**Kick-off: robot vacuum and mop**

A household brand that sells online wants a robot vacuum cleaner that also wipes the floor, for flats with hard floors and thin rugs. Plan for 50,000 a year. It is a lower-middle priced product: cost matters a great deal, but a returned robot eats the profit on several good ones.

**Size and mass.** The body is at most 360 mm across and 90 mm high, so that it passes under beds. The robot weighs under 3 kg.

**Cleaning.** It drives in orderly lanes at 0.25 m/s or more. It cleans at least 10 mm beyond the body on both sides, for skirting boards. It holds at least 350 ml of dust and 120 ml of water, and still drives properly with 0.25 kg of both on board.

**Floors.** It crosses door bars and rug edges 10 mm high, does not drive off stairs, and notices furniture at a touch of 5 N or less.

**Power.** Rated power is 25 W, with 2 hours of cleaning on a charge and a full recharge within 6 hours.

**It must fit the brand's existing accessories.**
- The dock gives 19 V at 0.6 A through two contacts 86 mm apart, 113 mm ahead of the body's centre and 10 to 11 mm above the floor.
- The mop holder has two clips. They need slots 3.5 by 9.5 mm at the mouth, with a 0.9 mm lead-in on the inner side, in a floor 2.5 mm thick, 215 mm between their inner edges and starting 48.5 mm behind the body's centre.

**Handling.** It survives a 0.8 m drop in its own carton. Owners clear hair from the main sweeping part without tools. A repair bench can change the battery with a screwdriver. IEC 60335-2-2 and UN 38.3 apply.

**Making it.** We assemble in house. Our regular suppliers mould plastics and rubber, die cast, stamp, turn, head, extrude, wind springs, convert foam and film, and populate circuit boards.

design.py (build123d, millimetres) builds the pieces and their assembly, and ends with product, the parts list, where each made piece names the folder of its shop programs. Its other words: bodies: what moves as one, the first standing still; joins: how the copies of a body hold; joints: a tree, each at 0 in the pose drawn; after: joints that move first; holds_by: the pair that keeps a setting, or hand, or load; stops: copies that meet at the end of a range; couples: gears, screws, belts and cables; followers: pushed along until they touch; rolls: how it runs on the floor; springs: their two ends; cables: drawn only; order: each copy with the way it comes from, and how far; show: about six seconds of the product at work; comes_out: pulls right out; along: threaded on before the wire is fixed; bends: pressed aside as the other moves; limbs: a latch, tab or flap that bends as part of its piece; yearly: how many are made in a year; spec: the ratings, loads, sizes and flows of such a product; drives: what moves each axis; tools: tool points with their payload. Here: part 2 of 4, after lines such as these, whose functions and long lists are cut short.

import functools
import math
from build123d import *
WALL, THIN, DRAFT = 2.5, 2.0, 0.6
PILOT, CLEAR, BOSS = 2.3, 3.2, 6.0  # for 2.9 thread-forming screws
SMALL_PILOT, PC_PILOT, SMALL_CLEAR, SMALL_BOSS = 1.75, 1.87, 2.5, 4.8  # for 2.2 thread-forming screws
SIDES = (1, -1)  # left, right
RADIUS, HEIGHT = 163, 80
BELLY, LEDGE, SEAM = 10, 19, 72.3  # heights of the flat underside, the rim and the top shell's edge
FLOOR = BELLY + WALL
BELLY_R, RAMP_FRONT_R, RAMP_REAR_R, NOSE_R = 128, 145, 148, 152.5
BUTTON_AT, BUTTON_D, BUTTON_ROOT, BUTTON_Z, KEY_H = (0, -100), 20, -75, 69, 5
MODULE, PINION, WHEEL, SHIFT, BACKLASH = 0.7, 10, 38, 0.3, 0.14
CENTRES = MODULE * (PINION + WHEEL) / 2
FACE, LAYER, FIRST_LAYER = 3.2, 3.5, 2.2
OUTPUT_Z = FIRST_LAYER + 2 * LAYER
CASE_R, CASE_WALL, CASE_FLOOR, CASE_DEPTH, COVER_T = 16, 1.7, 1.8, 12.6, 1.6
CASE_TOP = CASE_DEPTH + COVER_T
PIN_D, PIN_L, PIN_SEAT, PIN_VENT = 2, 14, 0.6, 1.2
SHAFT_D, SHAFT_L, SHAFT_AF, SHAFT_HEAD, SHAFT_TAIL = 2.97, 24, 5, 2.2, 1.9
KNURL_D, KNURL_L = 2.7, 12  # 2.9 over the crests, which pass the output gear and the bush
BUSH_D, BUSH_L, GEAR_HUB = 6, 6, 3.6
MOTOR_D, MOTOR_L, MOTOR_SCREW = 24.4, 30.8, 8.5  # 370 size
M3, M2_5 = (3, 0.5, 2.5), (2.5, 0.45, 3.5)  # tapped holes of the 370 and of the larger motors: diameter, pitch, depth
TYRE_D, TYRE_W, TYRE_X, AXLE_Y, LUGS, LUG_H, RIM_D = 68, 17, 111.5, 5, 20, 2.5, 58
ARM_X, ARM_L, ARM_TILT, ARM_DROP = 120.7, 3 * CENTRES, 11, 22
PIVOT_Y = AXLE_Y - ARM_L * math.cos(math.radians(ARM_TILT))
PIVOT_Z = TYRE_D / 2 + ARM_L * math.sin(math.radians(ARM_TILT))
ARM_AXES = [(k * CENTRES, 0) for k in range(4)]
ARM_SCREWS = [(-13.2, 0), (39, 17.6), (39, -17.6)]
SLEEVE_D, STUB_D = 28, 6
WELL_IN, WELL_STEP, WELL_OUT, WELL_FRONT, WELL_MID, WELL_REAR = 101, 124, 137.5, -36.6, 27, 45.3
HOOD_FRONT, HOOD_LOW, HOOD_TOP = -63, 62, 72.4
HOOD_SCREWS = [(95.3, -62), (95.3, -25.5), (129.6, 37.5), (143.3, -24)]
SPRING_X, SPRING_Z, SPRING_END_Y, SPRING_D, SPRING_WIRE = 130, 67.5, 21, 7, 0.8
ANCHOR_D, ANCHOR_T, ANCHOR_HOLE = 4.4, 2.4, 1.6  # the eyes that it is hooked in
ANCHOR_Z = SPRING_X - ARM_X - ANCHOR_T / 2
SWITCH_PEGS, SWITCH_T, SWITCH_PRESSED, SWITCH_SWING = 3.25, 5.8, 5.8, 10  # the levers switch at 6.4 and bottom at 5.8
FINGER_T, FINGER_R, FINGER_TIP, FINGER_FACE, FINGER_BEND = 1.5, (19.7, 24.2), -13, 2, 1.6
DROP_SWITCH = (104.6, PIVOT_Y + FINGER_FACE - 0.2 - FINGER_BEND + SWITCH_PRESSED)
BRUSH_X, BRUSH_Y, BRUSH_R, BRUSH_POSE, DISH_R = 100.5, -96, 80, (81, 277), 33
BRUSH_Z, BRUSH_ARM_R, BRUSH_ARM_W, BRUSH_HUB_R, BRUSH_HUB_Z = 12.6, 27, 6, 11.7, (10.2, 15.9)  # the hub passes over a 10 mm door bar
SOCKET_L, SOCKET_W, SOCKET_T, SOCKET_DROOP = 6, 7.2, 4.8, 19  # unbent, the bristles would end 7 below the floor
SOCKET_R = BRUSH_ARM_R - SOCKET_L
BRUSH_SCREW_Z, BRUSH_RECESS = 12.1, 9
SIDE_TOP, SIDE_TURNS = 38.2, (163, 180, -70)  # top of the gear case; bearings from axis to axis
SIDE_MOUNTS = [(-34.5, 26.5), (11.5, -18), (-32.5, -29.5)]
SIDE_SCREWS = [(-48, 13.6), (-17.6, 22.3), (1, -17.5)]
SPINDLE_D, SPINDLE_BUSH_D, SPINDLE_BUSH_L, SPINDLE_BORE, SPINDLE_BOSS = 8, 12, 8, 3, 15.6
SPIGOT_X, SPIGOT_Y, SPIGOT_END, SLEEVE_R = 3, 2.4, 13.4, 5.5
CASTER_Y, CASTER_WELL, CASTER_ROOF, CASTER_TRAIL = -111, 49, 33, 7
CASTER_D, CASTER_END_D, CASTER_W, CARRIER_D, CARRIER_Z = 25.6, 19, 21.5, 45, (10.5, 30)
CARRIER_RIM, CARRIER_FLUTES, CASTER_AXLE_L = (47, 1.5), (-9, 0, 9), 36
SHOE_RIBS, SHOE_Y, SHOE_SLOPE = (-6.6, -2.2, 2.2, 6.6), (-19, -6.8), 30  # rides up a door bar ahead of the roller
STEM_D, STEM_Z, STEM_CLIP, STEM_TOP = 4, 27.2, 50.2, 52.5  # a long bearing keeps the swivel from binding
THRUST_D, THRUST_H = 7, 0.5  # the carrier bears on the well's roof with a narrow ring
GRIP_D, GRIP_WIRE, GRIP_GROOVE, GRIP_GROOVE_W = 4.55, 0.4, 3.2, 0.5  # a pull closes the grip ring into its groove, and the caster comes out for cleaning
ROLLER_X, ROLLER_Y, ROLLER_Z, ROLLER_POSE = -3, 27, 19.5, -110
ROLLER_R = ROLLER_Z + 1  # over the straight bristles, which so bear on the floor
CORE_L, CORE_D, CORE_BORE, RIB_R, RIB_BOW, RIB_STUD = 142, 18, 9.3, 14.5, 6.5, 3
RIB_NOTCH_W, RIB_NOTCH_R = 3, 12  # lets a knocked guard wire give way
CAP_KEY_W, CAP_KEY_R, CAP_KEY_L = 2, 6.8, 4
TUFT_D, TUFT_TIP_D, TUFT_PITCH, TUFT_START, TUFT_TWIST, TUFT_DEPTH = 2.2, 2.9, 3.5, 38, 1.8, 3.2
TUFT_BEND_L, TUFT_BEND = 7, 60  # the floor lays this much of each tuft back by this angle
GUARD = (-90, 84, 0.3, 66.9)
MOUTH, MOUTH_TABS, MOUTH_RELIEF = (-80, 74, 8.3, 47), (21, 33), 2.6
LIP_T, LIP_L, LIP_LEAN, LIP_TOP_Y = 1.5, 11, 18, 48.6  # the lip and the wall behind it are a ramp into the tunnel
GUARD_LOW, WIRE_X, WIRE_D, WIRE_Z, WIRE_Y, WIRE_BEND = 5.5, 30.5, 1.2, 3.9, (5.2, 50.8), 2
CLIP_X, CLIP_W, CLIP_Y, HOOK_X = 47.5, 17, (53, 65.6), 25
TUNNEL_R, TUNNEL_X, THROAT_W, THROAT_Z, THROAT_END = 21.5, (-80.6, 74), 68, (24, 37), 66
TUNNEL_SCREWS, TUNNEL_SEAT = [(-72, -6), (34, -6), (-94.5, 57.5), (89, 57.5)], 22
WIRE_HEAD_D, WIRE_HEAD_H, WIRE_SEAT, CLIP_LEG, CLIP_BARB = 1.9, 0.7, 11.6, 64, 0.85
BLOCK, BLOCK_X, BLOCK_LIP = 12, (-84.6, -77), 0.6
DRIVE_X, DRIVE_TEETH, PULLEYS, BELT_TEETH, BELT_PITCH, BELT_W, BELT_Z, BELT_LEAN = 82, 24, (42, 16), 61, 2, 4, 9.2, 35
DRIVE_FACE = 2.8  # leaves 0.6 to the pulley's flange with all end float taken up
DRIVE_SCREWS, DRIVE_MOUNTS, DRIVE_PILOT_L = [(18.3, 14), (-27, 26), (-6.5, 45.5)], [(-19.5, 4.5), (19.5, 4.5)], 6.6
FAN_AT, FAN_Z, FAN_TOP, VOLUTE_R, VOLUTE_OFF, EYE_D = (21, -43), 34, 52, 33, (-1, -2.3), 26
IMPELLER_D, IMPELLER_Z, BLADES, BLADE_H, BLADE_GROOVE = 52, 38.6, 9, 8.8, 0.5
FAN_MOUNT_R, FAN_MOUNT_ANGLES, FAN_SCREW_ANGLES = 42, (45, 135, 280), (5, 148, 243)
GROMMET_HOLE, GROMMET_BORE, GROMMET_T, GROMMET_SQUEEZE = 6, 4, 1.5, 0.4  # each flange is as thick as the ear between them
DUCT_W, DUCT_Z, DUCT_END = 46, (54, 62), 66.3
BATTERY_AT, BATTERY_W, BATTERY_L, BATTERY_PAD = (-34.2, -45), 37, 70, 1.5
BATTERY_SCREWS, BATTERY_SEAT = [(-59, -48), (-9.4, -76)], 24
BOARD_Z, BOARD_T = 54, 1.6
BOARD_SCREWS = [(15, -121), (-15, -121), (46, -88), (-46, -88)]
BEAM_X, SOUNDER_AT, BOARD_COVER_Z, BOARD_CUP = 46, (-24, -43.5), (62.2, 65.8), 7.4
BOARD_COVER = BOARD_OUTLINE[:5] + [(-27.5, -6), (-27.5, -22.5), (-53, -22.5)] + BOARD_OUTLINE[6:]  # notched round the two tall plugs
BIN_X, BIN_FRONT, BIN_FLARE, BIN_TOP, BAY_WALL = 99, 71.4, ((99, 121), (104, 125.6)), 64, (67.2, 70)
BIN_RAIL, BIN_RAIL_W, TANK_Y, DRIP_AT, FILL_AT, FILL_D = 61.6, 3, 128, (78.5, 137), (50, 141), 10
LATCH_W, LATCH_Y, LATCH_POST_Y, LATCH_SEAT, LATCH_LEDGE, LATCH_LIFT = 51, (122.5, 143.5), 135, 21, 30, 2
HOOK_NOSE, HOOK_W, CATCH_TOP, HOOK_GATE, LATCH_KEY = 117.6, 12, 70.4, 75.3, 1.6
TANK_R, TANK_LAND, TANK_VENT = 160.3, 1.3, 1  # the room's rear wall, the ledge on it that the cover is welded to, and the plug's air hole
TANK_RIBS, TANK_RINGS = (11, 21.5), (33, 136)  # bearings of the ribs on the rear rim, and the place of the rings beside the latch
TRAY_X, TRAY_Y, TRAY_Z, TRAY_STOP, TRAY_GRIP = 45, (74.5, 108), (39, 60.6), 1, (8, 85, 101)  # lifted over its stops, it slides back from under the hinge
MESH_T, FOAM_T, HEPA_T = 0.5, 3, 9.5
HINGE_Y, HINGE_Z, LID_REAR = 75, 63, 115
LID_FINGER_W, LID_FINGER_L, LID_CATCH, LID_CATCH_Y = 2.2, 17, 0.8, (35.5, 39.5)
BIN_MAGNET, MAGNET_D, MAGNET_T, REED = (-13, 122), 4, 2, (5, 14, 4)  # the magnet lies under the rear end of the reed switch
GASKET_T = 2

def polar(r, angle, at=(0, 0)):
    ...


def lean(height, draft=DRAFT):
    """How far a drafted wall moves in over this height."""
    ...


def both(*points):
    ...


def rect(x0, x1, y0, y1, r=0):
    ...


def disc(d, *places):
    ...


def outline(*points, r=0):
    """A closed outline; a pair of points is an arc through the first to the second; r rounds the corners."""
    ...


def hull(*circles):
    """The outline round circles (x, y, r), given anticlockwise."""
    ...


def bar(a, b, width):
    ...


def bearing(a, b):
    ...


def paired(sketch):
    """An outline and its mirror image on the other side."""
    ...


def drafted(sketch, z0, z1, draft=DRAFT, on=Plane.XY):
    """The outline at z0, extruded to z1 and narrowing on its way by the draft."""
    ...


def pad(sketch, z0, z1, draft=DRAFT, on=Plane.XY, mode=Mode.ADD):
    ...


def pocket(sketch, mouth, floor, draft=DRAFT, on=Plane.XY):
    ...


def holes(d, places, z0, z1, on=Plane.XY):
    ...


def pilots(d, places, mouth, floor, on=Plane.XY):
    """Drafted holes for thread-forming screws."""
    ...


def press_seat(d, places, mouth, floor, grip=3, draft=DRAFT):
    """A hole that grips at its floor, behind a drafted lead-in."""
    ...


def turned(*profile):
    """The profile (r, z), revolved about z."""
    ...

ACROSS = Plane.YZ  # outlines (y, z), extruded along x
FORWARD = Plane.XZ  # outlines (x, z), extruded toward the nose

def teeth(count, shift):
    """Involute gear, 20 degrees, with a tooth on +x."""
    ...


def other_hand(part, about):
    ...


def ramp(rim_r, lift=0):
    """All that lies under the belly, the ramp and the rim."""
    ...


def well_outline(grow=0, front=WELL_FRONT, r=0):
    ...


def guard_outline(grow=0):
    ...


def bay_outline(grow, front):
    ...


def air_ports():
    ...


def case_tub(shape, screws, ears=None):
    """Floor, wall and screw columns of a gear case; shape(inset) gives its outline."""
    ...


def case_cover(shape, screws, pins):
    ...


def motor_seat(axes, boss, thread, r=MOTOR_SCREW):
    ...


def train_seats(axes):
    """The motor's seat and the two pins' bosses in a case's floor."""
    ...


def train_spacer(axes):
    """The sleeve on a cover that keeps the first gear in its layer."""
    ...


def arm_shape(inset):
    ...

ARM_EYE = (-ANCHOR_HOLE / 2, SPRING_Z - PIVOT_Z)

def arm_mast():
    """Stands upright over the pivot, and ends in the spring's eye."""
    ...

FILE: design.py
@functools.cache
def make_left_arm_case():
    shoulder, bush_top = WELL_IN + 0.5 - ARM_X, FIRST_LAYER + FACE
    with BuildPart() as case:
        case_tub(arm_shape, ARM_SCREWS)
        pad(arm_mast(), ANCHOR_Z, ANCHOR_Z + ANCHOR_T, 0)
        add(drafted(arm_shape(-0.15), ANCHOR_Z, 0) & drafted(arm_mast(), ANCHOR_Z, 0, 0))  # turns the wall's draft round under the mast
        pocket(Rot(0, 0, ARM_TILT) * disc(ANCHOR_HOLE, ARM_EYE), ANCHOR_Z, CASE_DEPTH, 0)
        pad(Rot(0, 0, ARM_TILT + ARM_DROP) * rect(FINGER_FACE - FINGER_T, FINGER_FACE, *FINGER_R), ANCHOR_Z, FINGER_TIP)
        pad(disc(SLEEVE_D + 2.4), 0, shoulder, 1)  # the sleeve round the motor is the arm's pivot
        pad(disc(SLEEVE_D + 0.06), shoulder, shoulder - 3.6, 1)
        pocket(disc(MOTOR_D + 1), shoulder - 3.6, 0, 1)
        pad(disc(9.6, ARM_AXES[3]), 1, bush_top)
        pad(disc(9.6, ARM_AXES[3]), 0, bush_top - BUSH_L - 0.9)  # the bush lies between this lip and the output gear
        press_seat(BUSH_D - 0.04, ARM_AXES[3:], bush_top, bush_top - BUSH_L)
        holes(SHAFT_D + 1, ARM_AXES[3:], -3, 0)
        train_seats(ARM_AXES)
    return case.part


def make_right_arm_case():
    return other_hand(make_left_arm_case(), Plane.XZ)


def make_arm_cover():
    with BuildPart() as cover:
        case_cover(arm_shape, ARM_SCREWS, ARM_AXES[1:3])
        train_spacer(ARM_AXES)
        pad(disc(STUB_D), CASE_TOP, CASE_TOP + 3, 0)
        holes(2.6, [(0, 0)], CASE_DEPTH, CASE_TOP + 1.5)
        pad(disc(6.4, ARM_AXES[3]), CASE_TOP, CASE_TOP + 1.4)  # the axle's second bearing
        holes(SHAFT_D + 0.13, ARM_AXES[3:], CASE_DEPTH, CASE_TOP + 0.4)
    return cover.part


def make_wheel_hub():
    """z = 0 is the wheel's middle plane; it is open toward the arm."""
    half = TYRE_W / 2 - 0.2
    with BuildPart() as hub:
        pad(disc(RIM_D + 2 * lean(half)), half, -half)
        pocket(disc(RIM_D - 2 * THIN), half, THIN - half)
        pad(disc(8), 1 - half, half - 0.9)
        pad(Sketch() + [Rot(0, 0, 60 * k) * rect(3, RIM_D / 2 - 1, -0.7, 0.7) for k in range(6)], 1 - half, half - 1.4)
        holes(KNURL_D - 0.04, [(0, 0)], half, -half)  # the axle's knurl, whose crests stand 0.1 proud, bites into it; it is drawn plain
        pocket(disc(4.4), -half, -5)
    return hub.part


def make_tyre():
    step, root = 360 / LUGS, TYRE_D / 2 - LUG_H
    with BuildPart() as tyre:
        for s in SIDES:  # two rows of lugs, half a pitch apart
            points = []
            for k in range(LUGS):
                a = step * (k + (s < 0) / 2)
                points += [polar(root, a - 0.36 * step), polar(TYRE_D / 2, a - 0.31 * step), (polar(TYRE_D / 2, a), polar(TYRE_D / 2, a + 0.31 * step)), polar(root, a + 0.36 * step)]
            pad(outline(*points), 0, s * TYRE_W / 2)
        pocket(disc(RIM_D + lean(TYRE_W)), TYRE_W / 2, -TYRE_W / 2)  # moulded onto the hub
    return tyre.part


def anchor_window():
    """The mould reaches up through the hood here, to form the underside of the spring's eye."""
    return rect(SPRING_X - 3.6, SPRING_X + 3.6, SPRING_END_Y - 2, SPRING_END_Y + 3.5)


@functools.cache
def make_left_hood():
    """Covers the well, caps the arm's bearings, and carries its upper stop, the spring's eye and the switch."""
    face, cheek = ARM_X + CASE_TOP + 0.3, PIVOT_Y - 5
    eye, under, post = (SPRING_X, SPRING_END_Y + ANCHOR_HOLE / 2), SPRING_Z - ANCHOR_T / 2, SPRING_END_Y + 3.5
    with BuildPart() as hood:
        pad(well_outline(WALL, HOOD_FRONT), PIVOT_Z, HOOD_LOW)
        pad(rect(WELL_IN - WALL + 0.5, ARM_X + 2.7, -20.3, WELL_REAR + WALL - 0.5, 3), HOOD_LOW, HOOD_TOP)
        pocket(well_outline(0.2, HOOD_FRONT + THIN), PIVOT_Z, HOOD_LOW - THIN)
        pocket(rect(WELL_IN + 0.3, ARM_X + 0.7, -18.7, WELL_REAR - 0.3, 1), HOOD_LOW - THIN, HOOD_TOP - THIN)
        pad(rect(face, WELL_OUT + 0.6, cheek - 1, PIVOT_Y + 6), HOOD_LOW - 1, PIVOT_Z)
        pad(disc(7.4, *HOOD_SCREWS) + rect(WELL_STEP + 1, 131, WELL_MID + 1, 37.5) - well_outline(1, HOOD_FRONT + 1), PIVOT_Z, PIVOT_Z + WALL, 0)
        pad(rect(ARM_X + 0.9, ARM_X + 11, AXLE_Y - 1, AXLE_Y + 1), HOOD_LOW - 1, TYRE_D / 2 + CASE_R + 0.42)  # upper stop
        pocket(rect(ARM_X - 0.8, 145, -70, cheek), PIVOT_Z, HOOD_LOW - THIN)
        pocket(rect(WELL_STEP + 1, 145, -70, cheek - 0.1) + rect(ARM_X - 0.5, face - 0.1, cheek - 0.2, -28), HOOD_LOW - THIN - 0.01, HOOD_LOW, 0)
        pocket(anchor_window() + rect(ARM_X + FINGER_TIP - 0.8, WELL_STEP + 2, PIVOT_Y - 9.4, PIVOT_Y - 4), HOOD_LOW - THIN, HOOD_LOW, 0)  # the second lets the arm's finger through
        brace = outline((post, HOOD_LOW - 1), (post + 4, HOOD_LOW - 1), (post + 2, under + ANCHOR_T), (post - 0.1, under + ANCHOR_T), (post - 0.1, under), (post, HOOD_LOW))
        add(drafted(brace, 100, 150, 0, ACROSS) & drafted(rect(SPRING_X - 3.6, SPRING_X + 3.6, 0, 40), HOOD_LOW - 1, HEIGHT))
        pad(disc(ANCHOR_D, eye) + rect(SPRING_X - 3.5, SPRING_X + 3.5, SPRING_END_Y, post) - disc(ANCHOR_HOLE, eye), under, under + ANCHOR_T, 0)
        pad(disc(2.03, *[(DROP_SWITCH[0] + s * SWITCH_PEGS, DROP_SWITCH[1]) for s in SIDES]), HOOD_LOW - 1, HOOD_LOW + 3, 0)
        holes(SMALL_CLEAR, HOOD_SCREWS, PIVOT_Z, PIVOT_Z + WALL)
        holes(SLEEVE_D + 0.3, [(PIVOT_Y, PIVOT_Z)], WELL_IN - 3.5, WELL_IN + 1, ACROSS)
        holes(STUB_D + 0.2, [(PIVOT_Y, PIVOT_Z)], face - 1, WELL_OUT + 3, ACROSS)
    return hood.part


def make_right_hood():
    return other_hand(make_left_hood(), Plane.YZ)


# ---- Side brushes
SIDE_AXES = [(0, 0)]
for turn in SIDE_TURNS:
    SIDE_AXES.insert(0, polar(CENTRES, turn, SIDE_AXES[0]))
SIDE_BUSH = OUTPUT_Z + FACE + 0.6
SPINDLE_TOP = SIDE_TOP - OUTPUT_Z


def side_shape(inset):
    return disc(2 * (CASE_R - inset), *SIDE_AXES[1:]) + disc(2 * (CASE_R - 2.2 - inset), SIDE_AXES[0])


@functools.cache
def make_left_brush_case():
    ears = Sketch() + [hull((*at, 3.8), (*min(SIDE_AXES, key=lambda a: math.dist(a, at)), 6)) for at in SIDE_MOUNTS]
    with BuildPart() as case:
        case_tub(side_shape, SIDE_SCREWS, ears)
        holes(CLEAR, SIDE_MOUNTS, 0, THIN)
        pad(disc(4.8), 1, OUTPUT_Z - 0.2, 1)  # takes the spindle's thrust
        pad(disc(SPINDLE_BORE - 0.25), OUTPUT_Z - 1, CASE_DEPTH - 0.4, 0)  # and steadies its top
        train_seats(SIDE_AXES)
    return case.part


def make_right_brush_case():
    return other_hand(make_left_brush_case(), Plane.XZ)


@functools.cache
def make_left_brush_cover():
    with BuildPart() as cover:
        case_cover(side_shape, SIDE_SCREWS, SIDE_AXES[1:3])
        train_spacer(SIDE_AXES)
        pad(disc(SPINDLE_BOSS), CASE_TOP, SIDE_BUSH + SPINDLE_BUSH_L + 1)  # the bush lies between this boss's lip and the gear
        press_seat(SPINDLE_BUSH_D - 0.06, [(0, 0)], CASE_DEPTH, SIDE_BUSH + SPINDLE_BUSH_L, 2.8, 1)
        pocket(disc(SPINDLE_D + 1.6), CASE_DEPTH, SIDE_TOP, 2)
    return cover.part


def make_right_brush_cover():
    return other_hand(make_left_brush_cover(), Plane.XZ)


def three(sketch):
    return Sketch() + [Rot(0, 0, 120 * k) * sketch for k in range(3)]


def make_spindle_gear():
    """Last gear and spindle in one; its flat spigot turns the brush, and takes its screw."""
    under, shoulder, core = SPINDLE_TOP - FACE, BRUSH_HUB_Z[1] + 0.15, BRUSH_SCREW_Z + 9  # the core ends past the screw's tip
    with BuildPart() as gear:
        pad(teeth(WHEEL, -SHIFT), under, SPINDLE_TOP, 0)
        pocket(disc(21) - disc(9.4), SPINDLE_TOP, SPINDLE_TOP - 1.2, 5)
        pad(disc(SPINDLE_D + 2), under, under - 0.5, 0)
        pad(disc(SPINDLE_D - 0.1), under, shoulder, 0)
        pad(rect(-SPIGOT_X, SPIGOT_X, -SPIGOT_Y, SPIGOT_Y), shoulder, SPIGOT_END, 0)
        chamfer(gear.faces().sort_by(Axis.Z)[0].edges(), 0.4)
        pocket(disc(SPINDLE_BORE), SPINDLE_TOP, core)
        pilots(SMALL_PILOT, [(0, 0)], SPIGOT_END, core)
    return gear.part


def make_brush_hub():
    (low, top), r, seat, recess = BRUSH_HUB_Z, BRUSH_HUB_R, BRUSH_Z - 1.2, BRUSH_RECESS / 2
    cup = [(r - 1.6, top - 0.5), (r - 1.8, seat + 1.6), ((9.4, seat + 0.5), (8.2, seat)), (SLEEVE_R, seat), (SLEEVE_R - 0.3, top)]
    with BuildPart() as beak:  # a ridge that runs out to a point between two arms
        loft([Pos(0, 0, z) * outline((root, -w), (tip, 0), (root, w), r=0.6) for z, root, tip, w in ((low + 0.4, 6.4, 17.5, 3.8), (low + 2.6, 8, 19.2, 7))])
        add(turned(*cup[:3], (0, seat), (0, top)), mode=Mode.SUBTRACT)
    with BuildPart() as hub:
        add(turned((0, BRUSH_SCREW_Z), (2.6, BRUSH_SCREW_Z), (3.2, low + 0.8), (recess - 0.8, low + 0.8), (recess, low), (9, low), ((10.9, low + 0.8), (r, low + 2.6)), (r - 0.2, top - 0.5), *cup, (0, top)))
        pad(disc(1.4, *[polar(SLEEVE_R - 0.45, a) for a in range(0, 360, 45)]), seat, BRUSH_Z + 2.5, 2)  # a knurl that the arms' ring is stretched over
        add(Rot(0, 0, 60) * beak.part)
        pocket(three(rect(7, r + 1, -BRUSH_ARM_W / 2 - 0.15, BRUSH_ARM_W / 2 + 0.15)), top, seat)
        pad(rect(-SPIGOT_X - 0.05, SPIGOT_X + 0.05, -SPIGOT_Y - 0.05, SPIGOT_Y + 0.05), SPIGOT_END, top, -DRAFT, mode=Mode.SUBTRACT)
        holes(SMALL_CLEAR, [(0, 0)], low, top)
    return hub.part


TUFT_FRAME = Pos(SOCKET_R, 0) * Rot(0, SOCKET_DROOP, 0) * ACROSS.location  # z runs out along a tuft from the root of its socket


def tuft_root(end=SOCKET_L):
    return drafted(rect(-2.5, 2.5, -1.2, 1.2, 0.8), SOCKET_L - 4.5, end, 0, Plane(TUFT_FRAME))


def make_brush_arms():
    """Three rubber arms whose sockets point down at the floor, each moulded round the root of its tuft; z = 0 is their middle."""
    half, drop = SOCKET_T / 2, lean(SOCKET_L, SOCKET_DROOP)
    socket = outline((SOCKET_R, -half), (SOCKET_R + SOCKET_L, -half - drop), (SOCKET_R + SOCKET_L, half - drop), (SOCKET_R, half))
    with BuildPart() as arms:
        pad(three(rect(0, SOCKET_R + 0.5, -BRUSH_ARM_W / 2, BRUSH_ARM_W / 2)) + disc(15.8), -1.2, 1.2, 0)
        for k in range(3):
            add(Rot(0, 0, 120 * k) * (drafted(socket, -SOCKET_W / 2, SOCKET_W / 2, 0, FORWARD) - tuft_root(SOCKET_L + 2)))
        holes(2 * SLEEVE_R - 0.4, [(0, 0)], -2, 2)
    return arms.part


def make_side_tuft():
    """Straight nylon bristles, fused at the root, as the floor bends them up."""
    with BuildPart() as tuft:
        add(tuft_root(SOCKET_L + 1))
        bristles = []
        for row, count in ((-1, 7), (1, 6)):
            for k in range(count):
                across = k - (count - 1) / 2
                root, tip = (TUFT_FRAME * Pos(0.66 * across, 0.45 * row, SOCKET_L + 0.5)).position, Vector(*polar(BRUSH_R, 2.1 * across), 0.75 + 0.5 * row - BRUSH_Z)
                start = Vector(*polar(1, bearing(tuple(root), tuple(tip))), -lean(1, SOCKET_DROOP))
                bristles.append(Solid.sweep(Face(Wire.make_circle(0.25, Plane(root, z_dir=start))), Edge.make_tangent_arc(root, start, tip)))
        add(bristles)
    return tuft.part


# ---- Caster
def barrel(grow):
    """The caster roller's outline from above."""
    w, end, mid = CASTER_W / 2 + grow * 0.6, CASTER_END_D / 2 + grow, CASTER_D / 2 + grow
    return Pos(0, CASTER_TRAIL) * outline((-w, -end), ((0, -mid), (w, -end)), (w, end), ((0, mid), (-w, end)))


def carrier_skin(depth):
    with BuildPart() as skin:
        with BuildSketch(Plane.XY.offset(CARRIER_Z[0])):
            with Locations((0, CASTER_TRAIL)):
                Ellipse(18 - depth, 15.1 - depth)
        with BuildSketch(Plane.XY.offset(CARRIER_Z[1])):
            Circle(CARRIER_D / 2 - depth)
        loft()
    return skin.part


def make_caster_carrier():
    low, top = CARRIER_Z
    # Cored from above, ahead of the roller and round its axle: outlines by height
    cores = [{top - 1: [(0.8, -8.2), (4, -8.2), (11.2, -5.6), (14.6, -13.8), (8, -18.6), (0.8, -20)], 21: [(0.9, -8.3), (4, -8.3), (10.8, -5.9), (12.4, -9.2), (6.5, -12.8), (0.9, -13.9)],
              16.5: [(1, -8.4), (4, -8.4), (8, -7.2), (9, -8.6), (4, -10.2), (1, -10.6)]},
             {top - 1: [(13.1, -5), (17, -11), (20, -2), (20, 3.6), (13.1, 3.6)], 21: [(13.2, -4.6), (15.2, -6.6), (17.8, -1.5), (18.4, 3.5), (13.2, 3.5)],
              12.8: [(13.4, -0.6), (14.8, -0.8), (15.6, 1.8), (16.1, 3.4), (13.4, 3.4)]},
             {top - 1: [(13.1, 5.1), (19.8, 5.1), (18.7, 8.9), (13.1, 8.9)], 16.2: [(13.4, 5.3), (17.4, 5.3), (17, 8.7), (13.4, 8.7)]},
             {top - 1: [(13, 10.3), (18, 10.3), (15, 14.6), (13, 16.2)], 12.8: [(13.2, 10.5), (16, 10.5), (14.7, 13.4), (13.2, 14.6)]}]
    with BuildPart() as carrier:
        add(carrier_skin(0))
        add(drafted(Sketch() + [rect(x - 0.6, x + 0.6, -CARRIER_D, 0) for x in CARRIER_FLUTES], low + 1, top, 0) - carrier_skin(0.4), mode=Mode.SUBTRACT)
        below = turned((0, -1), (0, 0), (30, lean(30, SHOE_SLOPE)), (30, -1))  # a cone about the swivel, so that an edge doesn't push the caster round
        add(drafted(Sketch() + [rect(x - 1, x + 1, *SHOE_Y) for x in SHOE_RIBS], top - 1, 3) - below)
        pad(disc(CARRIER_RIM[0]), top, top - CARRIER_RIM[1])
        pocket(disc(CARRIER_D - 3.6) - disc(9), top, top - 1, 0)
        for core in cores:
            for s in SIDES:
                loft([Pos(0, 0, z) * outline(*[(s * x, y) for x, y in points]) for z, points in core.items()], ruled=True, mode=Mode.SUBTRACT)
        pad(disc(9), top - 1, CASTER_ROOF - THRUST_H)
        pad(disc(THRUST_D), CASTER_ROOF - THRUST_H, CASTER_ROOF - 0.05)
        pocket(barrel(0.8), low, STEM_Z)
        holes(STEM_D - 0.04, [(0, 0)], STEM_Z, CASTER_ROOF)
        holes(2.96, [(CASTER_TRAIL, CASTER_D / 2)], -25, 25, ACROSS)
        pocket(paired(rect(11, 14.5, CASTER_TRAIL - 1.7, CASTER_TRAIL + 1.7)), low, CASTER_D / 2, 0)
    return carrier.part


def make_caster_roller():
    w, end, mid = CASTER_W / 2, CASTER_END_D / 2, CASTER_D / 2
    with BuildPart() as roller:
        add(turned((1.7, -w), (end, -w), ((mid, 0), (end, w)), (1.7, w), (1.56, 0)))
        for s in SIDES:  # cored from both ends
            add(turned((3.4, s * w), (end - 1.5, s * w), (end - 1.7, s * 1), (3.6, s * 1)), mode=Mode.SUBTRACT)
    return roller.part


def make_caster_stem():
    """Headed, with a groove that is deep enough to take the whole grip ring."""
    r, neck, groove, top = STEM_D / 2, GRIP_GROOVE / 2, STEM_CLIP - STEM_Z, STEM_TOP - STEM_Z
    with BuildPart() as stem:
        add(turned((0, -1.3), (3.2, -1.3), (3.2, 0), (r, 0), (r, groove), (neck, groove), (neck, groove + GRIP_GROOVE_W), (r, groove + GRIP_GROOVE_W), (r, top - 0.3), (r - 0.3, top), (0, top)))
    return stem.part


# ---- Roller; its pieces lie along x with the ribs on z, or along z
def tuft_places():
    """Two chevron rows: distance from the middle, and angle about the axis. The guard's wires have a gap."""
    steps = [k * TUFT_PITCH for k in range(9)] + [WIRE_X + 2.5 + k * TUFT_PITCH for k in range(11)]
    return [(x, row + TUFT_START + TUFT_TWIST * abs(x)) for row in (0, 180) for x in sorted({s * step for s in SIDES for step in steps})]


def core_pin(s):
    """The bore from one end, with the slots for its cap's keys."""
    half, keys = s * CORE_L / 2, rect(-CAP_KEY_R - 0.1, CAP_KEY_R + 0.1, -CAP_KEY_W / 2 - 0.05, CAP_KEY_W / 2 + 0.05)
    return drafted(disc(CORE_BORE), half, 0, 0.55, ACROSS) + drafted(keys, half, half - s * (CAP_KEY_L + 0.2), on=ACROSS)


def roller_blank():
    half = CORE_L / 2
    with BuildPart() as core:
        for s in SIDES:  # two bowed ribs between the rows of tufts, each with a stud at its middle; their faces stand along the mould's pull
            bow = s * RIB_BOW
            pad(outline((-half, -bow - 0.9), ((0, bow - 0.9), (half, -bow - 0.9)), (half, 0.9 - bow), ((0, bow + 0.9), (-half, 0.9 - bow))), s * 4, s * (RIB_R + 1))
            pad(disc(RIB_STUD, (0, bow)), s * 3, s * (RIB_R + 1))
        Cylinder(RIB_R, CORE_L + 2, rotation=(0, 90, 0), mode=Mode.INTERSECT)
        for s in SIDES:
            pocket(disc(2 * RIB_R + 2) - disc(2 * RIB_NOTCH_R), s * WIRE_X - RIB_NOTCH_W / 2, s * WIRE_X + RIB_NOTCH_W / 2, 0, ACROSS)
        Cylinder(CORE_D / 2, CORE_L, rotation=(0, 90, 0))
        add([core_pin(s) for s in SIDES], mode=Mode.SUBTRACT)
    return core.part


def make_roller_core():
    r, floor = TUFT_D / 2, TUFT_DEPTH - CORE_D / 2
    hole = turned((0, -CORE_D / 2 - 1), (r, -CORE_D / 2 - 1), (r, floor), (0, floor + 0.6 * r))  # blind: the anchor wedges the fold against its floor
    with BuildPart() as core:
        add(roller_blank())
        add([Rot(angle, 0, 0) * Pos(x, 0, 0) * hole for x, angle in tuft_places()], mode=Mode.SUBTRACT)
    return core.part


def make_roller_tuft():
    """Straight, it reaches ROLLER_R. Every tuft is drawn at its full length as the floor bends and flattens it once a turn"""
    r, floor, knee = TUFT_D / 2 + 0.05, TUFT_DEPTH - 0.1 - CORE_D / 2, TUFT_BEND_L - ROLLER_R
    with BuildPart() as tuft:
        add(turned((0, floor), (r, floor), (r, -CORE_D / 2 - 1), (TUFT_TIP_D / 2, knee), (0, knee)))
        with BuildSketch(Plane.XY.offset(knee)):
            Circle(TUFT_TIP_D / 2)
        revolve(axis=Axis((0, -TUFT_BEND_L / math.radians(TUFT_BEND), knee), (-1, 0, 0)), revolution_arc=TUFT_BEND)
        Cylinder(ROLLER_Z, 2 * TUFT_TIP_D, rotation=(0, 90, 0), mode=Mode.INTERSECT)
    return tuft.part


def cap_body():
    """A keyed plug, cemented in the core's bore, behind a flange that keeps hair out; z = 0 is the core's end."""
    pad(disc(CORE_BORE - 0.08), 0, -8, 0.55)
    pad(rect(-CAP_KEY_W / 2, CAP_KEY_W / 2, -CAP_KEY_R, CAP_KEY_R), 0, -CAP_KEY_L)
    pad(disc(19), 0, 2.5, 0)


def make_idle_cap():
    with BuildPart() as cap:
        cap_body()
        holes(2.96, [(0, 0)], 2.5, -8)
    return cap.part


def make_drive_cap():
    with BuildPart() as cap:
        cap_body()
        pad(rect(-2.72, 2.72, -2.72, 2.72, 0.6), 2.5, 8)  # a square that the roller's gear drives
        pocket(disc(2.6), -8, 6.5)
    return cap.part


def make_bearing_block():
    with BuildPart() as block:
        pad(rect(-BLOCK / 2, BLOCK / 2, -BLOCK / 2, BLOCK / 2, 2.5), 0, BLOCK_X[0] - BLOCK_X[1])
        add(turned((0, 0), (BUSH_D / 2, 0), (BUSH_D / 2 - 0.15, 0.3 - BLOCK_LIP), (BUSH_D / 2 - 0.02, -BLOCK_LIP), (BUSH_D / 2 - 0.02, -BLOCK_LIP - BUSH_L), (0, -BLOCK_LIP - BUSH_L)), mode=Mode.SUBTRACT)  # a bead keeps the bush in
    return block.part


def tunnel_section(grow):
    r = TUNNEL_R + grow
    return Pos(ROLLER_Y, 0) * outline((-r - 0.15, FLOOR), (r + 0.15, FLOOR), (r, ROLLER_Z + 0.6), ((0, ROLLER_Z + r), (-r, ROLLER_Z + 0.6)))


def tunnel(grow):
    """The roller's room, or the wall round it."""
    return drafted(tunnel_section(grow), -100, 100, 0, ACROSS) & drafted(rect(TUNNEL_X[0] - grow - 0.3, TUNNEL_X[1] + grow + 0.1, -20, 70), FLOOR, 50)


def throat_x(grow=0):
    return ROLLER_X - THROAT_W / 2 - grow, ROLLER_X + THROAT_W / 2 + grow


CLIPS = [(ROLLER_X + s * (CLIP_X - 5), s) for s in SIDES]  # middle of each spring arm, and the side of its finger pad


def make_roller_housing():
    """Tunnel over the roller, with the throat to the bin."""
    deck, block_y = FLOOR + THIN, (ROLLER_Y - BLOCK / 2 - 0.3, ROLLER_Y + BLOCK / 2 + 0.3)
    with BuildPart() as housing:
        pad(rect(GUARD[0] - 3.5, DRIVE_X - 0.2, -3.5, BAY_WALL[0] - 0.2) + rect(80, 89, 53, 62), FLOOR, deck, 0)
        add(tunnel(THIN))
        pad(rect(*throat_x(THIN + 0.2), ROLLER_Y + 6, THROAT_END), THROAT_Z[0] - THIN, THROAT_Z[1] + THIN)
        pad(rect(*throat_x(THIN + 0.2), ROLLER_Y + 6, ROLLER_Y + TUNNEL_R + THIN + 0.5), THROAT_Z[0] - THIN, FLOOR)
        pad(rect(GUARD[0] - 0.6, TUNNEL_X[0], block_y[0] - THIN, block_y[1] + THIN), deck, ROLLER_Z + BLOCK / 2 + 2.1)
        pad(disc(10.8, *TUNNEL_SCREWS), FLOOR, TUNNEL_SEAT + THIN)
        pad(Sketch() + [rect(TUNNEL_X[1], DRIVE_X + 0.1, ROLLER_Y + y - 2.4, ROLLER_Y + y + 2.4) for y, _ in DRIVE_MOUNTS], FLOOR, ROLLER_Z + DRIVE_MOUNTS[0][1] + 3.5)
        add(tunnel(0), mode=Mode.SUBTRACT)
        pocket(rect(*throat_x(), *THROAT_Z, 1), -THROAT_END, -ROLLER_Y - 6, DRAFT, FORWARD)
        pocket(rect(GUARD[0] + 1.4, TUNNEL_X[0] + 1, *block_y), FLOOR, ROLLER_Z + BLOCK / 2 + 0.1)
        pocket(disc(BOSS + 0.7, *TUNNEL_SCREWS), FLOOR, TUNNEL_SEAT)
        holes(CLEAR, TUNNEL_SCREWS, TUNNEL_SEAT, TUNNEL_SEAT + THIN)
        pocket(Pos(ROLLER_Y, 0) * outline((-5.5, BELLY), (5.5, BELLY), (5.3, ROLLER_Z + 0.2), ((0, ROLLER_Z + 5.3), (-5.3, ROLLER_Z + 0.2))), TUNNEL_X[1] - 1, TUNNEL_X[1] + 3, 0, ACROSS)
        pocket(rect(TUNNEL_X[1] + THIN + 0.15, 90, ROLLER_Y - 9.2, ROLLER_Y + 9.2) + [rect(x - 3.3, x + 3.3, CLIP_Y[0] + 1, CLIP_LEG + 0.05) for x, _ in CLIPS], FLOOR, deck, 0)
        pocket(rect(*throat_x(THIN + 0.4), ROLLER_Y + TUNNEL_R + THIN + 0.3, 70), FLOOR, deck, 0)
        pocket(Sketch() + [rect(ROLLER_X + s * HOOK_X - 5.3, ROLLER_X + s * HOOK_X + 5.3, -4, 3.2) for s in SIDES], FLOOR, deck, 0)
        holes(SMALL_PILOT, [(ROLLER_Y + y, ROLLER_Z + z) for y, z in DRIVE_MOUNTS], DRIVE_X + 1, DRIVE_X - DRIVE_PILOT_L, ACROSS)
    return housing.part


def guard_profile(lift=0):
    """All that lies above the guard's sole, seen from the side."""
    sole = [(-5, BELLY), (MOUTH[2], BELLY), (20, GUARD_LOW), (MOUTH[3] + 0.5, GUARD_LOW), (GUARD[3] + 0.5, BELLY), (75, BELLY)]
    return drafted(outline(*[(y, z + lift) for y, z in sole], (75, 40), (-5, 40)), -100, 100, 0, ACROSS)


def guard_mouth():
    """Its front wall falls back from the bristles, its rear wall leans like the lip."""
    x0, x1, front, _ = MOUTH
    rear = lambda z: (LIP_TOP_Y - lean(FLOOR - z, LIP_LEAN), z)
    section = outline((front, 4), rear(4), rear(FLOOR + 1), (front - 1.5, FLOOR + 1), (front, BELLY))
    tabs = drafted(rect(x0 - 1, x0 + 2, *MOUTH_TABS) + rect(x1 - 2, x1 + 1, *MOUTH_TABS), 4, GUARD_LOW + THIN)  # under the roller's ends
    return (drafted(section, -100, 100, 0, ACROSS) & drafted(rect(x0, x1, -10, 70), 4, FLOOR + 1, -DRAFT)) - tabs


def clip_windows():
    return Sketch() + [rect(ROLLER_X + s * CLIP_X - CLIP_W / 2, ROLLER_X + s * CLIP_X + CLIP_W / 2, *CLIP_Y) for s in SIDES]


def clip_width(x):
    return drafted(rect(x - 3.15, x + 3.15, 40, 80), 0, 35, 0.8)


def make_guard():
    top, catch = FLOOR - 0.05, FLOOR + THIN + 0.05
    clip = outline((54.6, 9), (56, 9), (56.3, 25), ((59.3, 28), (62.3, 25)), (62.6, BELLY), (CLIP_LEG, BELLY), (CLIP_LEG, catch), (CLIP_LEG + CLIP_BARB, catch), (63.8, catch + 3), (63.6, 25), ((59.3, 29.3), (55, 25)))
    wires = [(ROLLER_X + s * WIRE_X, y) for s in SIDES for y in WIRE_Y]
    with BuildPart() as guard:
        pad(guard_outline(), top, 4)
        add(drafted(guard_outline(-THIN) - rect(MOUTH[0] - 1.8, MOUTH[1] + 1.8, -5, LIP_TOP_Y + 1.4) - disc(5.4, *wires), top, 4) & guard_profile(THIN), mode=Mode.SUBTRACT)
        pad(rect(BLOCK_X[0] - 1, MOUTH[0], ROLLER_Y - 1, ROLLER_Y + 1), 6, ROLLER_Z - BLOCK / 2 - 0.05)  # holds the bearing block up
        pad(rect(BLOCK_X[0] - 2, BLOCK_X[0] - 0.05, ROLLER_Y - 4, ROLLER_Y + 3), 6, ROLLER_Z - 1)  # and in
        add(guard_profile(), mode=Mode.INTERSECT)
        add(guard_mouth(), mode=Mode.SUBTRACT)
        pocket(rect(MOUTH[0] - MOUTH_RELIEF, MOUTH[0] + 0.1, MOUTH_TABS[1], MOUTH[3] - 2.5) + rect(MOUTH[1] - 0.1, MOUTH[1] + MOUTH_RELIEF, MOUTH_TABS[1], MOUTH[3] - 2.5), 4, GUARD_LOW + 0.8, 0)
        pad(Sketch() + [rect(x - 1.7, x + 1.7, y - 1.5, MOUTH[2], 0.6) for x, y in wires[::2]], BELLY, BELLY - 2)  # lugs round the wires' front legs
        add(drafted(rect(MOUTH[0] - 2, MOUTH[1] + 2, MOUTH[3] + 5.5, 70), 4, top, 0) - guard_profile(0.7), mode=Mode.SUBTRACT)  # step behind the lip
        pocket(rect(TUNNEL_X[1] + THIN, GUARD[1] + 1, ROLLER_Y - 12, ROLLER_Y + 12), top, GUARD_LOW + THIN + 0.4)
        pocket(clip_windows(), 4, top, 0)
        for x, s in CLIPS:  # spring latches with their finger pads
            add(drafted(clip, x - 4, x + 4, 0, ACROSS) & clip_width(x))
            pad(rect(ROLLER_X + s * CLIP_X - CLIP_W / 2 - 0.5, ROLLER_X + s * CLIP_X + CLIP_W / 2 + 0.5, 54.5, 56.1), 8, 9.6, 0)
            pad(rect(x + s * 3.4, x + s * 12.4, 58, CLIP_LEG) + rect(x, x + s * 4, 62.7, CLIP_LEG), BELLY, BELLY + 1.6, 0)
            pad(rect(ROLLER_X + s * HOOK_X - 5, ROLLER_X + s * HOOK_X + 5, -2.4, 2.6), top + 0.1, catch - 0.1, 0)  # front hooks
            pad(rect(ROLLER_X + s * HOOK_X - 5, ROLLER_X + s * HOOK_X + 5, GUARD[2], 2.6), top - 1, top + 0.1, 0)
        holes(WIRE_D + 0.1, wires, 4, top)
        holes(WIRE_HEAD_D + 0.6, wires, WIRE_SEAT, top)
    return guard.part


def staple(top):
    a, b = WIRE_Y
    with BuildPart() as wire:
        with BuildLine(ACROSS) as path:
            FilletPolyline((a, top), (a, WIRE_Z), (b, WIRE_Z), (b, top), radius=WIRE_BEND)
        with BuildSketch(Plane((0, a, top))):
            Circle(WIRE_D / 2)
        sweep(path=path.line)
    return wire.part

def make_guard_wire():
    """Its ends are upset over the guard."""
    shank = staple(WIRE_SEAT)
    with BuildPart() as wire:
        add(shank)
        pad(disc(WIRE_HEAD_D, *[(0, y) for y in WIRE_Y]), WIRE_SEAT, WIRE_SEAT + WIRE_HEAD_H, 0)
    return wire.part


def make_scraper_lip():
    """Glued to the leaning rear wall of the guard's mouth, with a notch for each wire; y = 0 is its foot."""
    half = (MOUTH[1] - MOUTH[0]) / 2 - 0.3
    with BuildPart() as lip:
        pad(rect(-half, half, 0, LIP_L) - paired(rect(WIRE_X - 1.5, WIRE_X + 1.5, -1, WIRE_Z + 1.2)), 0, LIP_T, 0)
    return lip.part


# ---- Roller drive: belt and one spur stage; z = 0 is the motor's seat, y is up
R1, R2 = [n * BELT_PITCH / (2 * math.pi) for n in PULLEYS]
BELT_REST = BELT_TEETH * BELT_PITCH - math.pi * (R1 + R2)
BELT_C = (BELT_REST + math.sqrt(BELT_REST ** 2 - 8 * (R1 - R2) ** 2)) / 4
BELT_WRAP = math.asin((R1 - R2) / BELT_C)
BELT_RUN = BELT_C * math.cos(BELT_WRAP)
DRIVE_MID = (0, MODULE * (PINION + DRIVE_TEETH) / 2)
DRIVE_AXES = [polar(BELT_C, 90 + BELT_LEAN, DRIVE_MID), DRIVE_MID, (0, 0)]
DRIVE_BUSH, DRIVE_MOTOR_SCREW = (-5.7, 2.3), 8


def meshing(phase, wheel_at, pinion_at, count=WHEEL):
    """The turn of a pinion whose teeth stand in the gaps of a wheel turned by phase."""
    line = bearing(wheel_at, pinion_at)
    return line + 180 + 180 / PINION - (phase - line) * count / PINION


DRIVE_PHASE = meshing(ROLLER_POSE, (0, 0), DRIVE_MID, DRIVE_TEETH)
BELT_START = R1 * (math.pi / 2 - BELT_WRAP - math.radians(DRIVE_PHASE - 90 - BELT_LEAN)) % BELT_PITCH
MOTOR_PHASE = 90 + BELT_LEAN + math.degrees(math.pi / 2 - BELT_WRAP - (BELT_START - BELT_RUN) / R2)


def drive_shape(inset):
    return hull((0, 0, 11.2 - inset), (*DRIVE_MID, 16.8 - inset), (*DRIVE_AXES[0], 13 - inset))


def make_drive_case():
    with BuildPart() as case:
        case_tub(drive_shape, DRIVE_SCREWS, hull((*DRIVE_MOUNTS[0], 3.2), (*DRIVE_MOUNTS[1], 3.2)))
        holes(SMALL_CLEAR, DRIVE_MOUNTS, 0, THIN)
        pad(disc(17.6), 0, DRIVE_BUSH[0])
        pad(disc(4.8, DRIVE_MID), 1, FIRST_LAYER - 0.1)
        press_seat(13.96, [(0, 0)], CASE_FLOOR, DRIVE_BUSH[0])  # the bush lies between the gear and the tunnel's end wall
        holes(PIN_D - 0.03, [DRIVE_MID], PIN_SEAT, FIRST_LAYER)
        holes(PIN_VENT, [DRIVE_MID], 0, FIRST_LAYER)
        motor_seat(DRIVE_AXES, 10, M2_5, DRIVE_MOTOR_SCREW)
    return case.part


def make_drive_cover():
    with BuildPart() as cover:
        case_cover(drive_shape, DRIVE_SCREWS, [DRIVE_MID])
        pad(disc(4.8, DRIVE_MID) - disc(PIN_D + 0.05, DRIVE_MID), CASE_DEPTH, BELT_Z + BELT_W / 2 + 0.5)
        pad(disc(3, (0, -5)), CASE_DEPTH, DRIVE_BUSH[1] + DRIVE_FACE + 0.3)  # keeps the roller's gear in its bush
    return cover.part


def make_roller_gear():
    end = ROLLER_X + CORE_L / 2 + 4.5 - DRIVE_X
    with BuildPart() as gear:
        pad(teeth(DRIVE_TEETH, -SHIFT), DRIVE_BUSH[1] + 0.1, DRIVE_BUSH[1] + 0.1 + DRIVE_FACE, 0)
        pad(disc(9.96), DRIVE_BUSH[1] + 0.1, end, 0.7)
        pocket(rect(-2.8, 2.8, -2.8, 2.8, 0.6), end, DRIVE_BUSH[1] + 0.6)
    return gear.part


def pulley_grooves(count):
    r, points = count * BELT_PITCH / (2 * math.pi) - 0.254, []
    half = math.degrees(0.74 / r)
    for k in range(count):
        a = 360 * k / count
        points += [polar(r, a - half), (polar(r - 0.78, a), polar(r, a + half))]
    return outline(*points)


def make_pulley_gear():
    low, top = BELT_Z - BELT_W / 2 - 0.2, BELT_Z + BELT_W / 2 + 0.3
    with BuildPart() as gear:
        pad(teeth(PINION, SHIFT), FIRST_LAYER, low, 0)
        pad(disc(2 * R1 + 1.6), low - 0.9, low, 0)
        pad(pulley_grooves(PULLEYS[0]), low, top, 0)
        pocket(disc(21) - disc(6), top, low + 1, 2)
        holes(PIN_D + 0.12, [(0, 0)], 0, top)
    return gear.part


def make_motor_pulley():
    low, top = BELT_Z - BELT_W / 2 - 0.2, BELT_Z + BELT_W / 2 + 0.2
    with BuildPart() as pulley:
        pad(pulley_grooves(PULLEYS[1]), low, top, 0)
        pad(disc(2 * R2 + 2.4), top, top + 0.9, 0)
        holes(2.26, [(0, 0)], low, top + 1)
    return pulley.part


def belt_point(s, h):
    """The point s along the belt's pitch line and h outside it."""
    a, s = BELT_WRAP, s % (BELT_TEETH * BELT_PITCH)
    if s < BELT_RUN:
        return (R1 + h) * math.sin(a) + s * math.cos(a), (R1 + h) * math.cos(a) - s * math.sin(a)
    s -= BELT_RUN
    if s < R2 * (math.pi - 2 * a):
        return polar(R2 + h, math.degrees(math.pi / 2 - a - s / R2), (BELT_C, 0))
    s -= R2 * (math.pi - 2 * a)
    if s < BELT_RUN:
        return BELT_C + (R2 + h) * math.sin(a) - s * math.cos(a), -(R2 + h) * math.cos(a) - s * math.sin(a)
    return polar(R1 + h, math.degrees(a - math.pi / 2 - (s - BELT_RUN) / R1))


def make_belt():
    tooth = [(-0.68, 0), (-0.48, 0.47), (-0.2, 0.7), (0.2, 0.7), (0.48, 0.47), (0.68, 0)]  # GT2
    inside = outline(*[belt_point(BELT_START + k * BELT_PITCH + u, -0.254 - depth) for k in range(BELT_TEETH) for u, depth in tooth])
    with BuildPart() as belt:
        pad(hull((0, 0, R1 + 0.38), (BELT_C, 0, R2 + 0.38)) - inside, -BELT_W / 2, BELT_W / 2, 0)
    return belt.part


# ---- Fan; the origin lies under its axis, on the floor
FAN_SCREWS = [polar(VOLUTE_R + 1.2, a, VOLUTE_OFF) for a in FAN_SCREW_ANGLES]


def volute(inset, mouth=0):
    front = VOLUTE_OFF[1] - VOLUTE_R + inset
    return disc(2 * (VOLUTE_R - inset), VOLUTE_OFF) + rect(VOLUTE_OFF[0], VOLUTE_R + 2 + mouth, front, -15 - inset)


def duct(inset, mouth=0):
    x, y, end = DUCT_W / 2 + THIN - inset, FAN_AT[1], DUCT_END + mouth
    r = EYE_D / 2 + 4 - inset
    return Pos(-FAN_AT[0], -y) * outline((FAN_AT[0] - r, y), ((FAN_AT[0], y - r), (FAN_AT[0] + r, y)), (34 - inset, -5), (x, 30), (x, end), (-x, end), (-x, 40), (inset - 3, -5))


def make_volute():
    mounts = [polar(FAN_MOUNT_R, a) for a in FAN_MOUNT_ANGLES]
    with BuildPart() as case:
        pad(Sketch() + [hull((0, 0, 8), (*at, 4.8)) for at in mounts], FAN_Z, FAN_Z + GROMMET_T, 0)
        pad(volute(0) + disc(SMALL_BOSS + 0.4, *FAN_SCREWS), FAN_Z, FAN_TOP)
        pocket(volute(THIN - 0.2, 3) - disc(SMALL_BOSS - 0.6, *FAN_SCREWS), FAN_TOP, FAN_Z + THIN)
        pilots(SMALL_PILOT, FAN_SCREWS, FAN_TOP, FAN_Z + THIN + 2)
        holes(GROMMET_HOLE, mounts, FAN_Z, FAN_Z + THIN)
        holes(8.2, [(0, 0)], FAN_Z, FAN_Z + THIN)
        holes(2.8, both((DRIVE_MOTOR_SCREW, 0)), FAN_Z, FAN_Z + THIN)
    return case.part


def make_fan_cover():
    """Lid of the volute and floor of the duct, with ribs that locate the duct's walls."""
    with BuildPart() as cover:
        pad(volute(0.2) + disc(SMALL_BOSS + 0.4, *FAN_SCREWS) + duct(0), FAN_TOP, DUCT_Z[0], 0)
        pad((duct(THIN + 0.1) - duct(THIN + 1.3)) & rect(-60, 60, -60, DUCT_END - FAN_AT[1] - 3), DUCT_Z[0], DUCT_Z[0] + 1, 0)
        holes(EYE_D - 2, [(0, 0)], FAN_TOP, DUCT_Z[0])
        holes(SMALL_CLEAR, FAN_SCREWS, FAN_TOP, DUCT_Z[0])
    return cover.part


def make_duct():
    with BuildPart() as trough:
        pad(duct(0), DUCT_Z[0], DUCT_Z[1] + THIN)
        pocket(duct(THIN, 1), DUCT_Z[0], DUCT_Z[1])
    return trough.part


def blades():
    camber = Edge.make_three_point_arc(polar(EYE_D / 2, 3), polar(19, -20), polar(IMPELLER_D / 2 - 1, -50))
    face, back = ([tuple(camber @ t + (camber % t).cross(Vector(0, 0, side)))[:2] for t in (0, 0.5, 1)] for side in (0.8, -0.8))
    blade = outline(face[0], (face[1], face[2]), back[2], (back[1], back[0]))
    return Sketch() + [Rot(0, 0, 360 * k / BLADES) * blade for k in range(BLADES)]


def make_impeller():
    with BuildPart() as impeller:
        pad(disc(IMPELLER_D), 0, 1.6, 0)
        pad(blades(), 1.6, 1.6 + BLADE_H, 1)
        pad(disc(7.4), 1.6, 6.4, 6)
        press_seat(2.96, [(0, 0)], 0, 6.4)
    return impeller.part


def make_shroud():
    r, eye = IMPELLER_D / 2, EYE_D / 2 - 1
    with BuildPart() as shroud:
        add(turned((eye, -BLADE_GROOVE), (r, -BLADE_GROOVE), (r, 1.2), (eye + 1.3, 1.2), (eye + 1.2, 2.6), (eye, 2.6)))
        pocket(blades(), -BLADE_GROOVE, 0, 0)  # grooves that locate it for welding
    return shroud.part


def make_battery_cover():
    """Presses the pack to the floor through a foam pad, and props the main board."""
    w, l, top = BATTERY_W / 2 + 0.4, BATTERY_L / 2 + 0.4, FLOOR + BATTERY_W + BATTERY_PAD * 2 / 3
    screws = [(x - BATTERY_AT[0], y - BATTERY_AT[1]) for x, y in BATTERY_SCREWS]
    with BuildPart() as cover:
        pad(Sketch() + [hull((0, y, 4), (x, y, 3.6)) for x, y in screws], BATTERY_SEAT, BATTERY_SEAT + THIN, 0)
        pad(rect(-w - 1.6, w + 1.6, -l - 1.6, l + 1.6, 2.6), BATTERY_SEAT, top + 1.5)
        pocket(rect(-w, w, -l, l, 1), BATTERY_SEAT, top)
        pad(disc(3, *both((w - 4, l - 14))), top + 1, BOARD_Z)
        pocket(Sketch() + [rect(-11, 11, y - 1.5, y + 1.5, 1) for y in range(-28, 29, 7)], top + 1.5, top, 0)
        holes(CLEAR, screws, BATTERY_SEAT, BATTERY_SEAT + THIN)
    return cover.part


def make_battery_pad():
    with BuildPart() as foam:
        pad(rect(-7, 7, 3 - BATTERY_L / 2, BATTERY_L / 2 - 3, 2), 0, BATTERY_PAD, 0)
    return foam.part


def make_board_cover():
    """Keeps dust off the main board; the board's screws go through its four cups."""
    (skirt, top), seat, shape = BOARD_COVER_Z, BOARD_Z + BOARD_T, outline(*BOARD_COVER, r=2)
    with BuildPart() as cover:
        pad(shape, skirt, top)
        pocket(offset(shape, -1.6, mode=Mode.PRIVATE), skirt, top - 1.8)
        pad(disc(BOARD_CUP + 0.2, *BOARD_SCREWS), top - 1, seat)
        pocket(disc(BOARD_CUP - 2.4, *BOARD_SCREWS), top, seat + 1.6)
        holes(SMALL_CLEAR, BOARD_SCREWS, seat, top)
        holes(5, [BUTTON_AT], skirt, top)
        holes(2.5, [SOUNDER_AT, *[polar(4.4, a, SOUNDER_AT) for a in range(90, 271, 60)]], skirt, top)
    return cover.part


# ---- Bin
def latch_outline(grow):
    w, (front, rear) = LATCH_W / 2 + grow, LATCH_Y
    side = math.sqrt((rear + grow) ** 2 - w ** 2)
    shape = outline((-w, front - grow), (w, front - grow), (w, side), ((0, rear + grow), (-w, side)))
    return Sketch([shape.face().fillet_2d(2 + grow, shape.vertices())])


def bin_room():
    inside = BIN_X - 2.2 + lean(BIN_TOP - BELLY)
    return (drafted(rect(-inside, inside, BIN_FRONT + 1.6, 200), BIN_TOP, BELLY) & drafted(disc(2 * TANK_R), BIN_TOP, BELLY)) - ramp(RAMP_REAR_R, 2.3)


def make_bin():
    post, drips = (0, LATCH_POST_Y), both(DRIP_AT)
    with BuildPart() as inside:  # what stands in the room
        pad(rect(-100, 100, TANK_Y - 0.4, TANK_Y + 2.2), BELLY, BIN_TOP)
        pad(latch_outline(2.5), BELLY, LATCH_LEDGE + THIN)
        pad(disc(12.6, post), LATCH_LEDGE, BIN_TOP)
        pad(disc(8, *drips), LEDGE, LEDGE + 6)
        pocket(paired(rect(DRIP_AT[0] - 5, DRIP_AT[0], DRIP_AT[1] - 0.9, DRIP_AT[1] + 0.9)), LEDGE + 6, LEDGE + 2, 0)  # lets the last water reach the wicks
        pad(paired(rect(TRAY_X - 5, TRAY_X - 3, BIN_FRONT, TRAY_Y[0] + 8) + rect(TRAY_X - 5, TRAY_X - 3, TRAY_Y[1] - 5, TANK_Y)), BELLY, TRAY_Z[0])
        pad(paired(rect(TRAY_X - 4.7, TRAY_X - 3.3, TRAY_Y[1], TANK_Y)), TRAY_Z[0], TRAY_Z[0] + TRAY_STOP)
        pad(paired(Sketch() + [bar(polar(RAMP_REAR_R - 2, 90 - a), polar(RAMP_REAR_R + 5, 90 - a), 1.4) for a in TANK_RIBS]), BELLY, LEDGE + 5)
        pad(paired(disc(7, TANK_RINGS) - disc(4.4, TANK_RINGS)), BELLY, LEDGE + 2)
        pad(paired(rect(TRAY_X - 0.2, TRAY_X + 2, BIN_FRONT, TRAY_Y[0] + 4)), BELLY, TRAY_Z[0] + 8)
    walls = inside.part
    with BuildPart() as tub:
        pad(bay_outline(0, BIN_FRONT), BELLY - 1, SEAM - 0.3, -DRAFT)
        pad(disc(2 * RADIUS), SEAM - 0.3, BELLY - 1, mode=Mode.INTERSECT)
        pad(paired(rect(BIN_X - 1, BIN_X + BIN_RAIL_W, BAY_WALL[1] + 0.25, BIN_FLARE[0][1] - 2)), BIN_RAIL, BIN_TOP, 0)  # rails; their noses stop it
        pad(disc(2 * (TANK_R + TANK_LAND)), BIN_TOP, SEAM, -DRAFT, mode=Mode.SUBTRACT)
        pad((disc(2 * RADIUS - 0.4) - disc(2 * (TANK_R + TANK_LAND) + 0.2)) & rect(-HOOK_W / 2 - 1, HOOK_W / 2 + 1, 0, 200), SEAM - 0.3, HOOK_GATE - 0.3, 0)  # shuts the top shell's notch
        add([ramp(RAMP_REAR_R), bin_room() - walls], mode=Mode.SUBTRACT)
        pocket(latch_outline(0.45), BELLY - 1, LATCH_LEDGE)
        pocket(disc(8.7, post), BIN_TOP, LATCH_LEDGE + THIN)
        holes(6.2, [post], LATCH_LEDGE, LATCH_LEDGE + THIN)
        holes(3.5, drips, LEDGE, LEDGE + 6)
        seats = rect(BIN_X - 3, BIN_X, HINGE_Y - 1.15, HINGE_Y + 1.15) + rect(BIN_X - 3, BIN_X - 0.4, HINGE_Y + LID_CATCH_Y[0] - 0.6, HINGE_Y + LID_CATCH_Y[1] + 0.4)
        pocket(paired(seats), BIN_TOP, HINGE_Z - 1.1, 0)  # for the lid's pivots and catches
        pocket(air_ports(), -BIN_FRONT + 2, -BIN_FRONT - 2.6, 0, FORWARD)
    return tub.part


def make_tank_cover():
    """Welded on the bin's walls and rear ledge: it shuts the water chamber, and roofs the seats of the lid's pivots and catches."""
    opening = BIN_X - 1.6
    with BuildPart() as cover:
        pad((rect(-BIN_X - BIN_RAIL_W, BIN_X + BIN_RAIL_W, BIN_FRONT, 200) & disc(2 * (TANK_R + TANK_LAND) - 0.3) + rect(-BIN_X, BIN_X, 0, 100)) - rect(-opening, opening, 0, LID_REAR + 0.4), BIN_TOP, BIN_TOP + THIN, 0)
        pad(paired(rect(10, 85, TANK_Y - 1.3, TANK_Y + 0.05)), BIN_TOP, BIN_TOP - 1.5, 0)  # locating ribs
        pad(rect(0.2 - opening, opening - 0.2, LID_REAR + 0.4, LID_REAR + 2), BIN_TOP, TRAY_Z[1] - 0.5)  # the lid's gasket wipes it
        pad(disc(MAGNET_D + 3, BIN_MAGNET), BIN_TOP, BIN_TOP - 1.2)
        holes(MAGNET_D + 0.1, [BIN_MAGNET], BIN_TOP + THIN, BIN_TOP + THIN - MAGNET_T)
        holes(9, [(0, LATCH_POST_Y)], BIN_TOP, BIN_TOP + THIN)
        holes(FILL_D, [FILL_AT], BIN_TOP, BIN_TOP + THIN)
    return cover.part


def make_tank_plug():
    r = FILL_D / 2
    with BuildPart() as plug:  # air comes in through its hole, and the wicks meter the water
        add(turned((0, 1.6), (r + 2.5, 1.6), (r + 2.5, 0), (r + 0.3, 0), (r + 0.3, -THIN - 0.05), (r + 0.7, -THIN - 0.45), (r - 0.5, -4.5), (r - 1.8, -4.5), (r - 1.9, 0), (0, 0)))
        holes(TANK_VENT, [(0, 0)], 0, 1.6)
    return plug.part


def make_bin_lid():
    """Pivots and catches stand on spring fingers, so that a forced lid pops out unharmed. Its origin lies on the hinge's axis."""
    half, depth, edge = BIN_X - 2, LID_REAR - HINGE_Y, BIN_X - 1.6
    slit, well, sole = (half - LID_FINGER_W - 1.6, half - LID_FINGER_W), (17, 11, 27), TRAY_Z[0] + 1.6 + MESH_T + FOAM_T + HEPA_T + 0.2 - HINGE_Z
    with BuildPart() as lid:
        pad(rect(-half, half, 0, depth), -1, 1, 0)
        add(ACROSS.location * turned((0, -edge - 1.3), (0.3, -edge - 1.3), (1, -edge - 0.3), (1, edge + 0.3), (0.3, edge + 1.3), (0, edge + 1.3)))
        pad(paired(outline((half - 1, -1), (edge - 0.05, -1), (edge + LID_CATCH, 0), (edge - 0.05, 1), (half - 1, 1))), -LID_CATCH_Y[0], -LID_CATCH_Y[1], 0, FORWARD)
        pocket(paired(rect(*slit, -2, LID_FINGER_L) + rect(*slit, depth - LID_FINGER_L, depth + 1)), -2, 2, 0)
        pad(rect(-well[0], *well, 4), 0, sole)  # a sunk grip, whose floor keeps the filters down
        pocket(paired(rect(0.9, well[0] - 1.6, well[1] + 1.6, well[2] - 1.6, 2.4)), 1, sole + 1.6)
    return lid.part


def make_lid_gasket():
    """Glued under the lid; it seals on the filter tray's rim and on the walls all round."""
    half, depth = BIN_X - 1.4, LID_REAR - HINGE_Y
    with BuildPart() as gasket:
        pad(rect(-half, half, BIN_FRONT + 1.3 - HINGE_Y, depth + 0.7), 0, GASKET_T, 0)
        pocket(rect(5 - TRAY_X, TRAY_X - 5, 4, TRAY_Y[1] - HINGE_Y - 4, 2) + paired(rect(TRAY_X + 3, half - 6, 4, depth - 5, 2)), 0, GASKET_T, 0)
    return gasket.part


def tray_inside(shrink=0):
    return rect(shrink + 1.6 - TRAY_X, TRAY_X - 1.6 - shrink, TRAY_Y[0] + 1.6 + shrink, TRAY_Y[1] - 1.6 - shrink, 1.5)
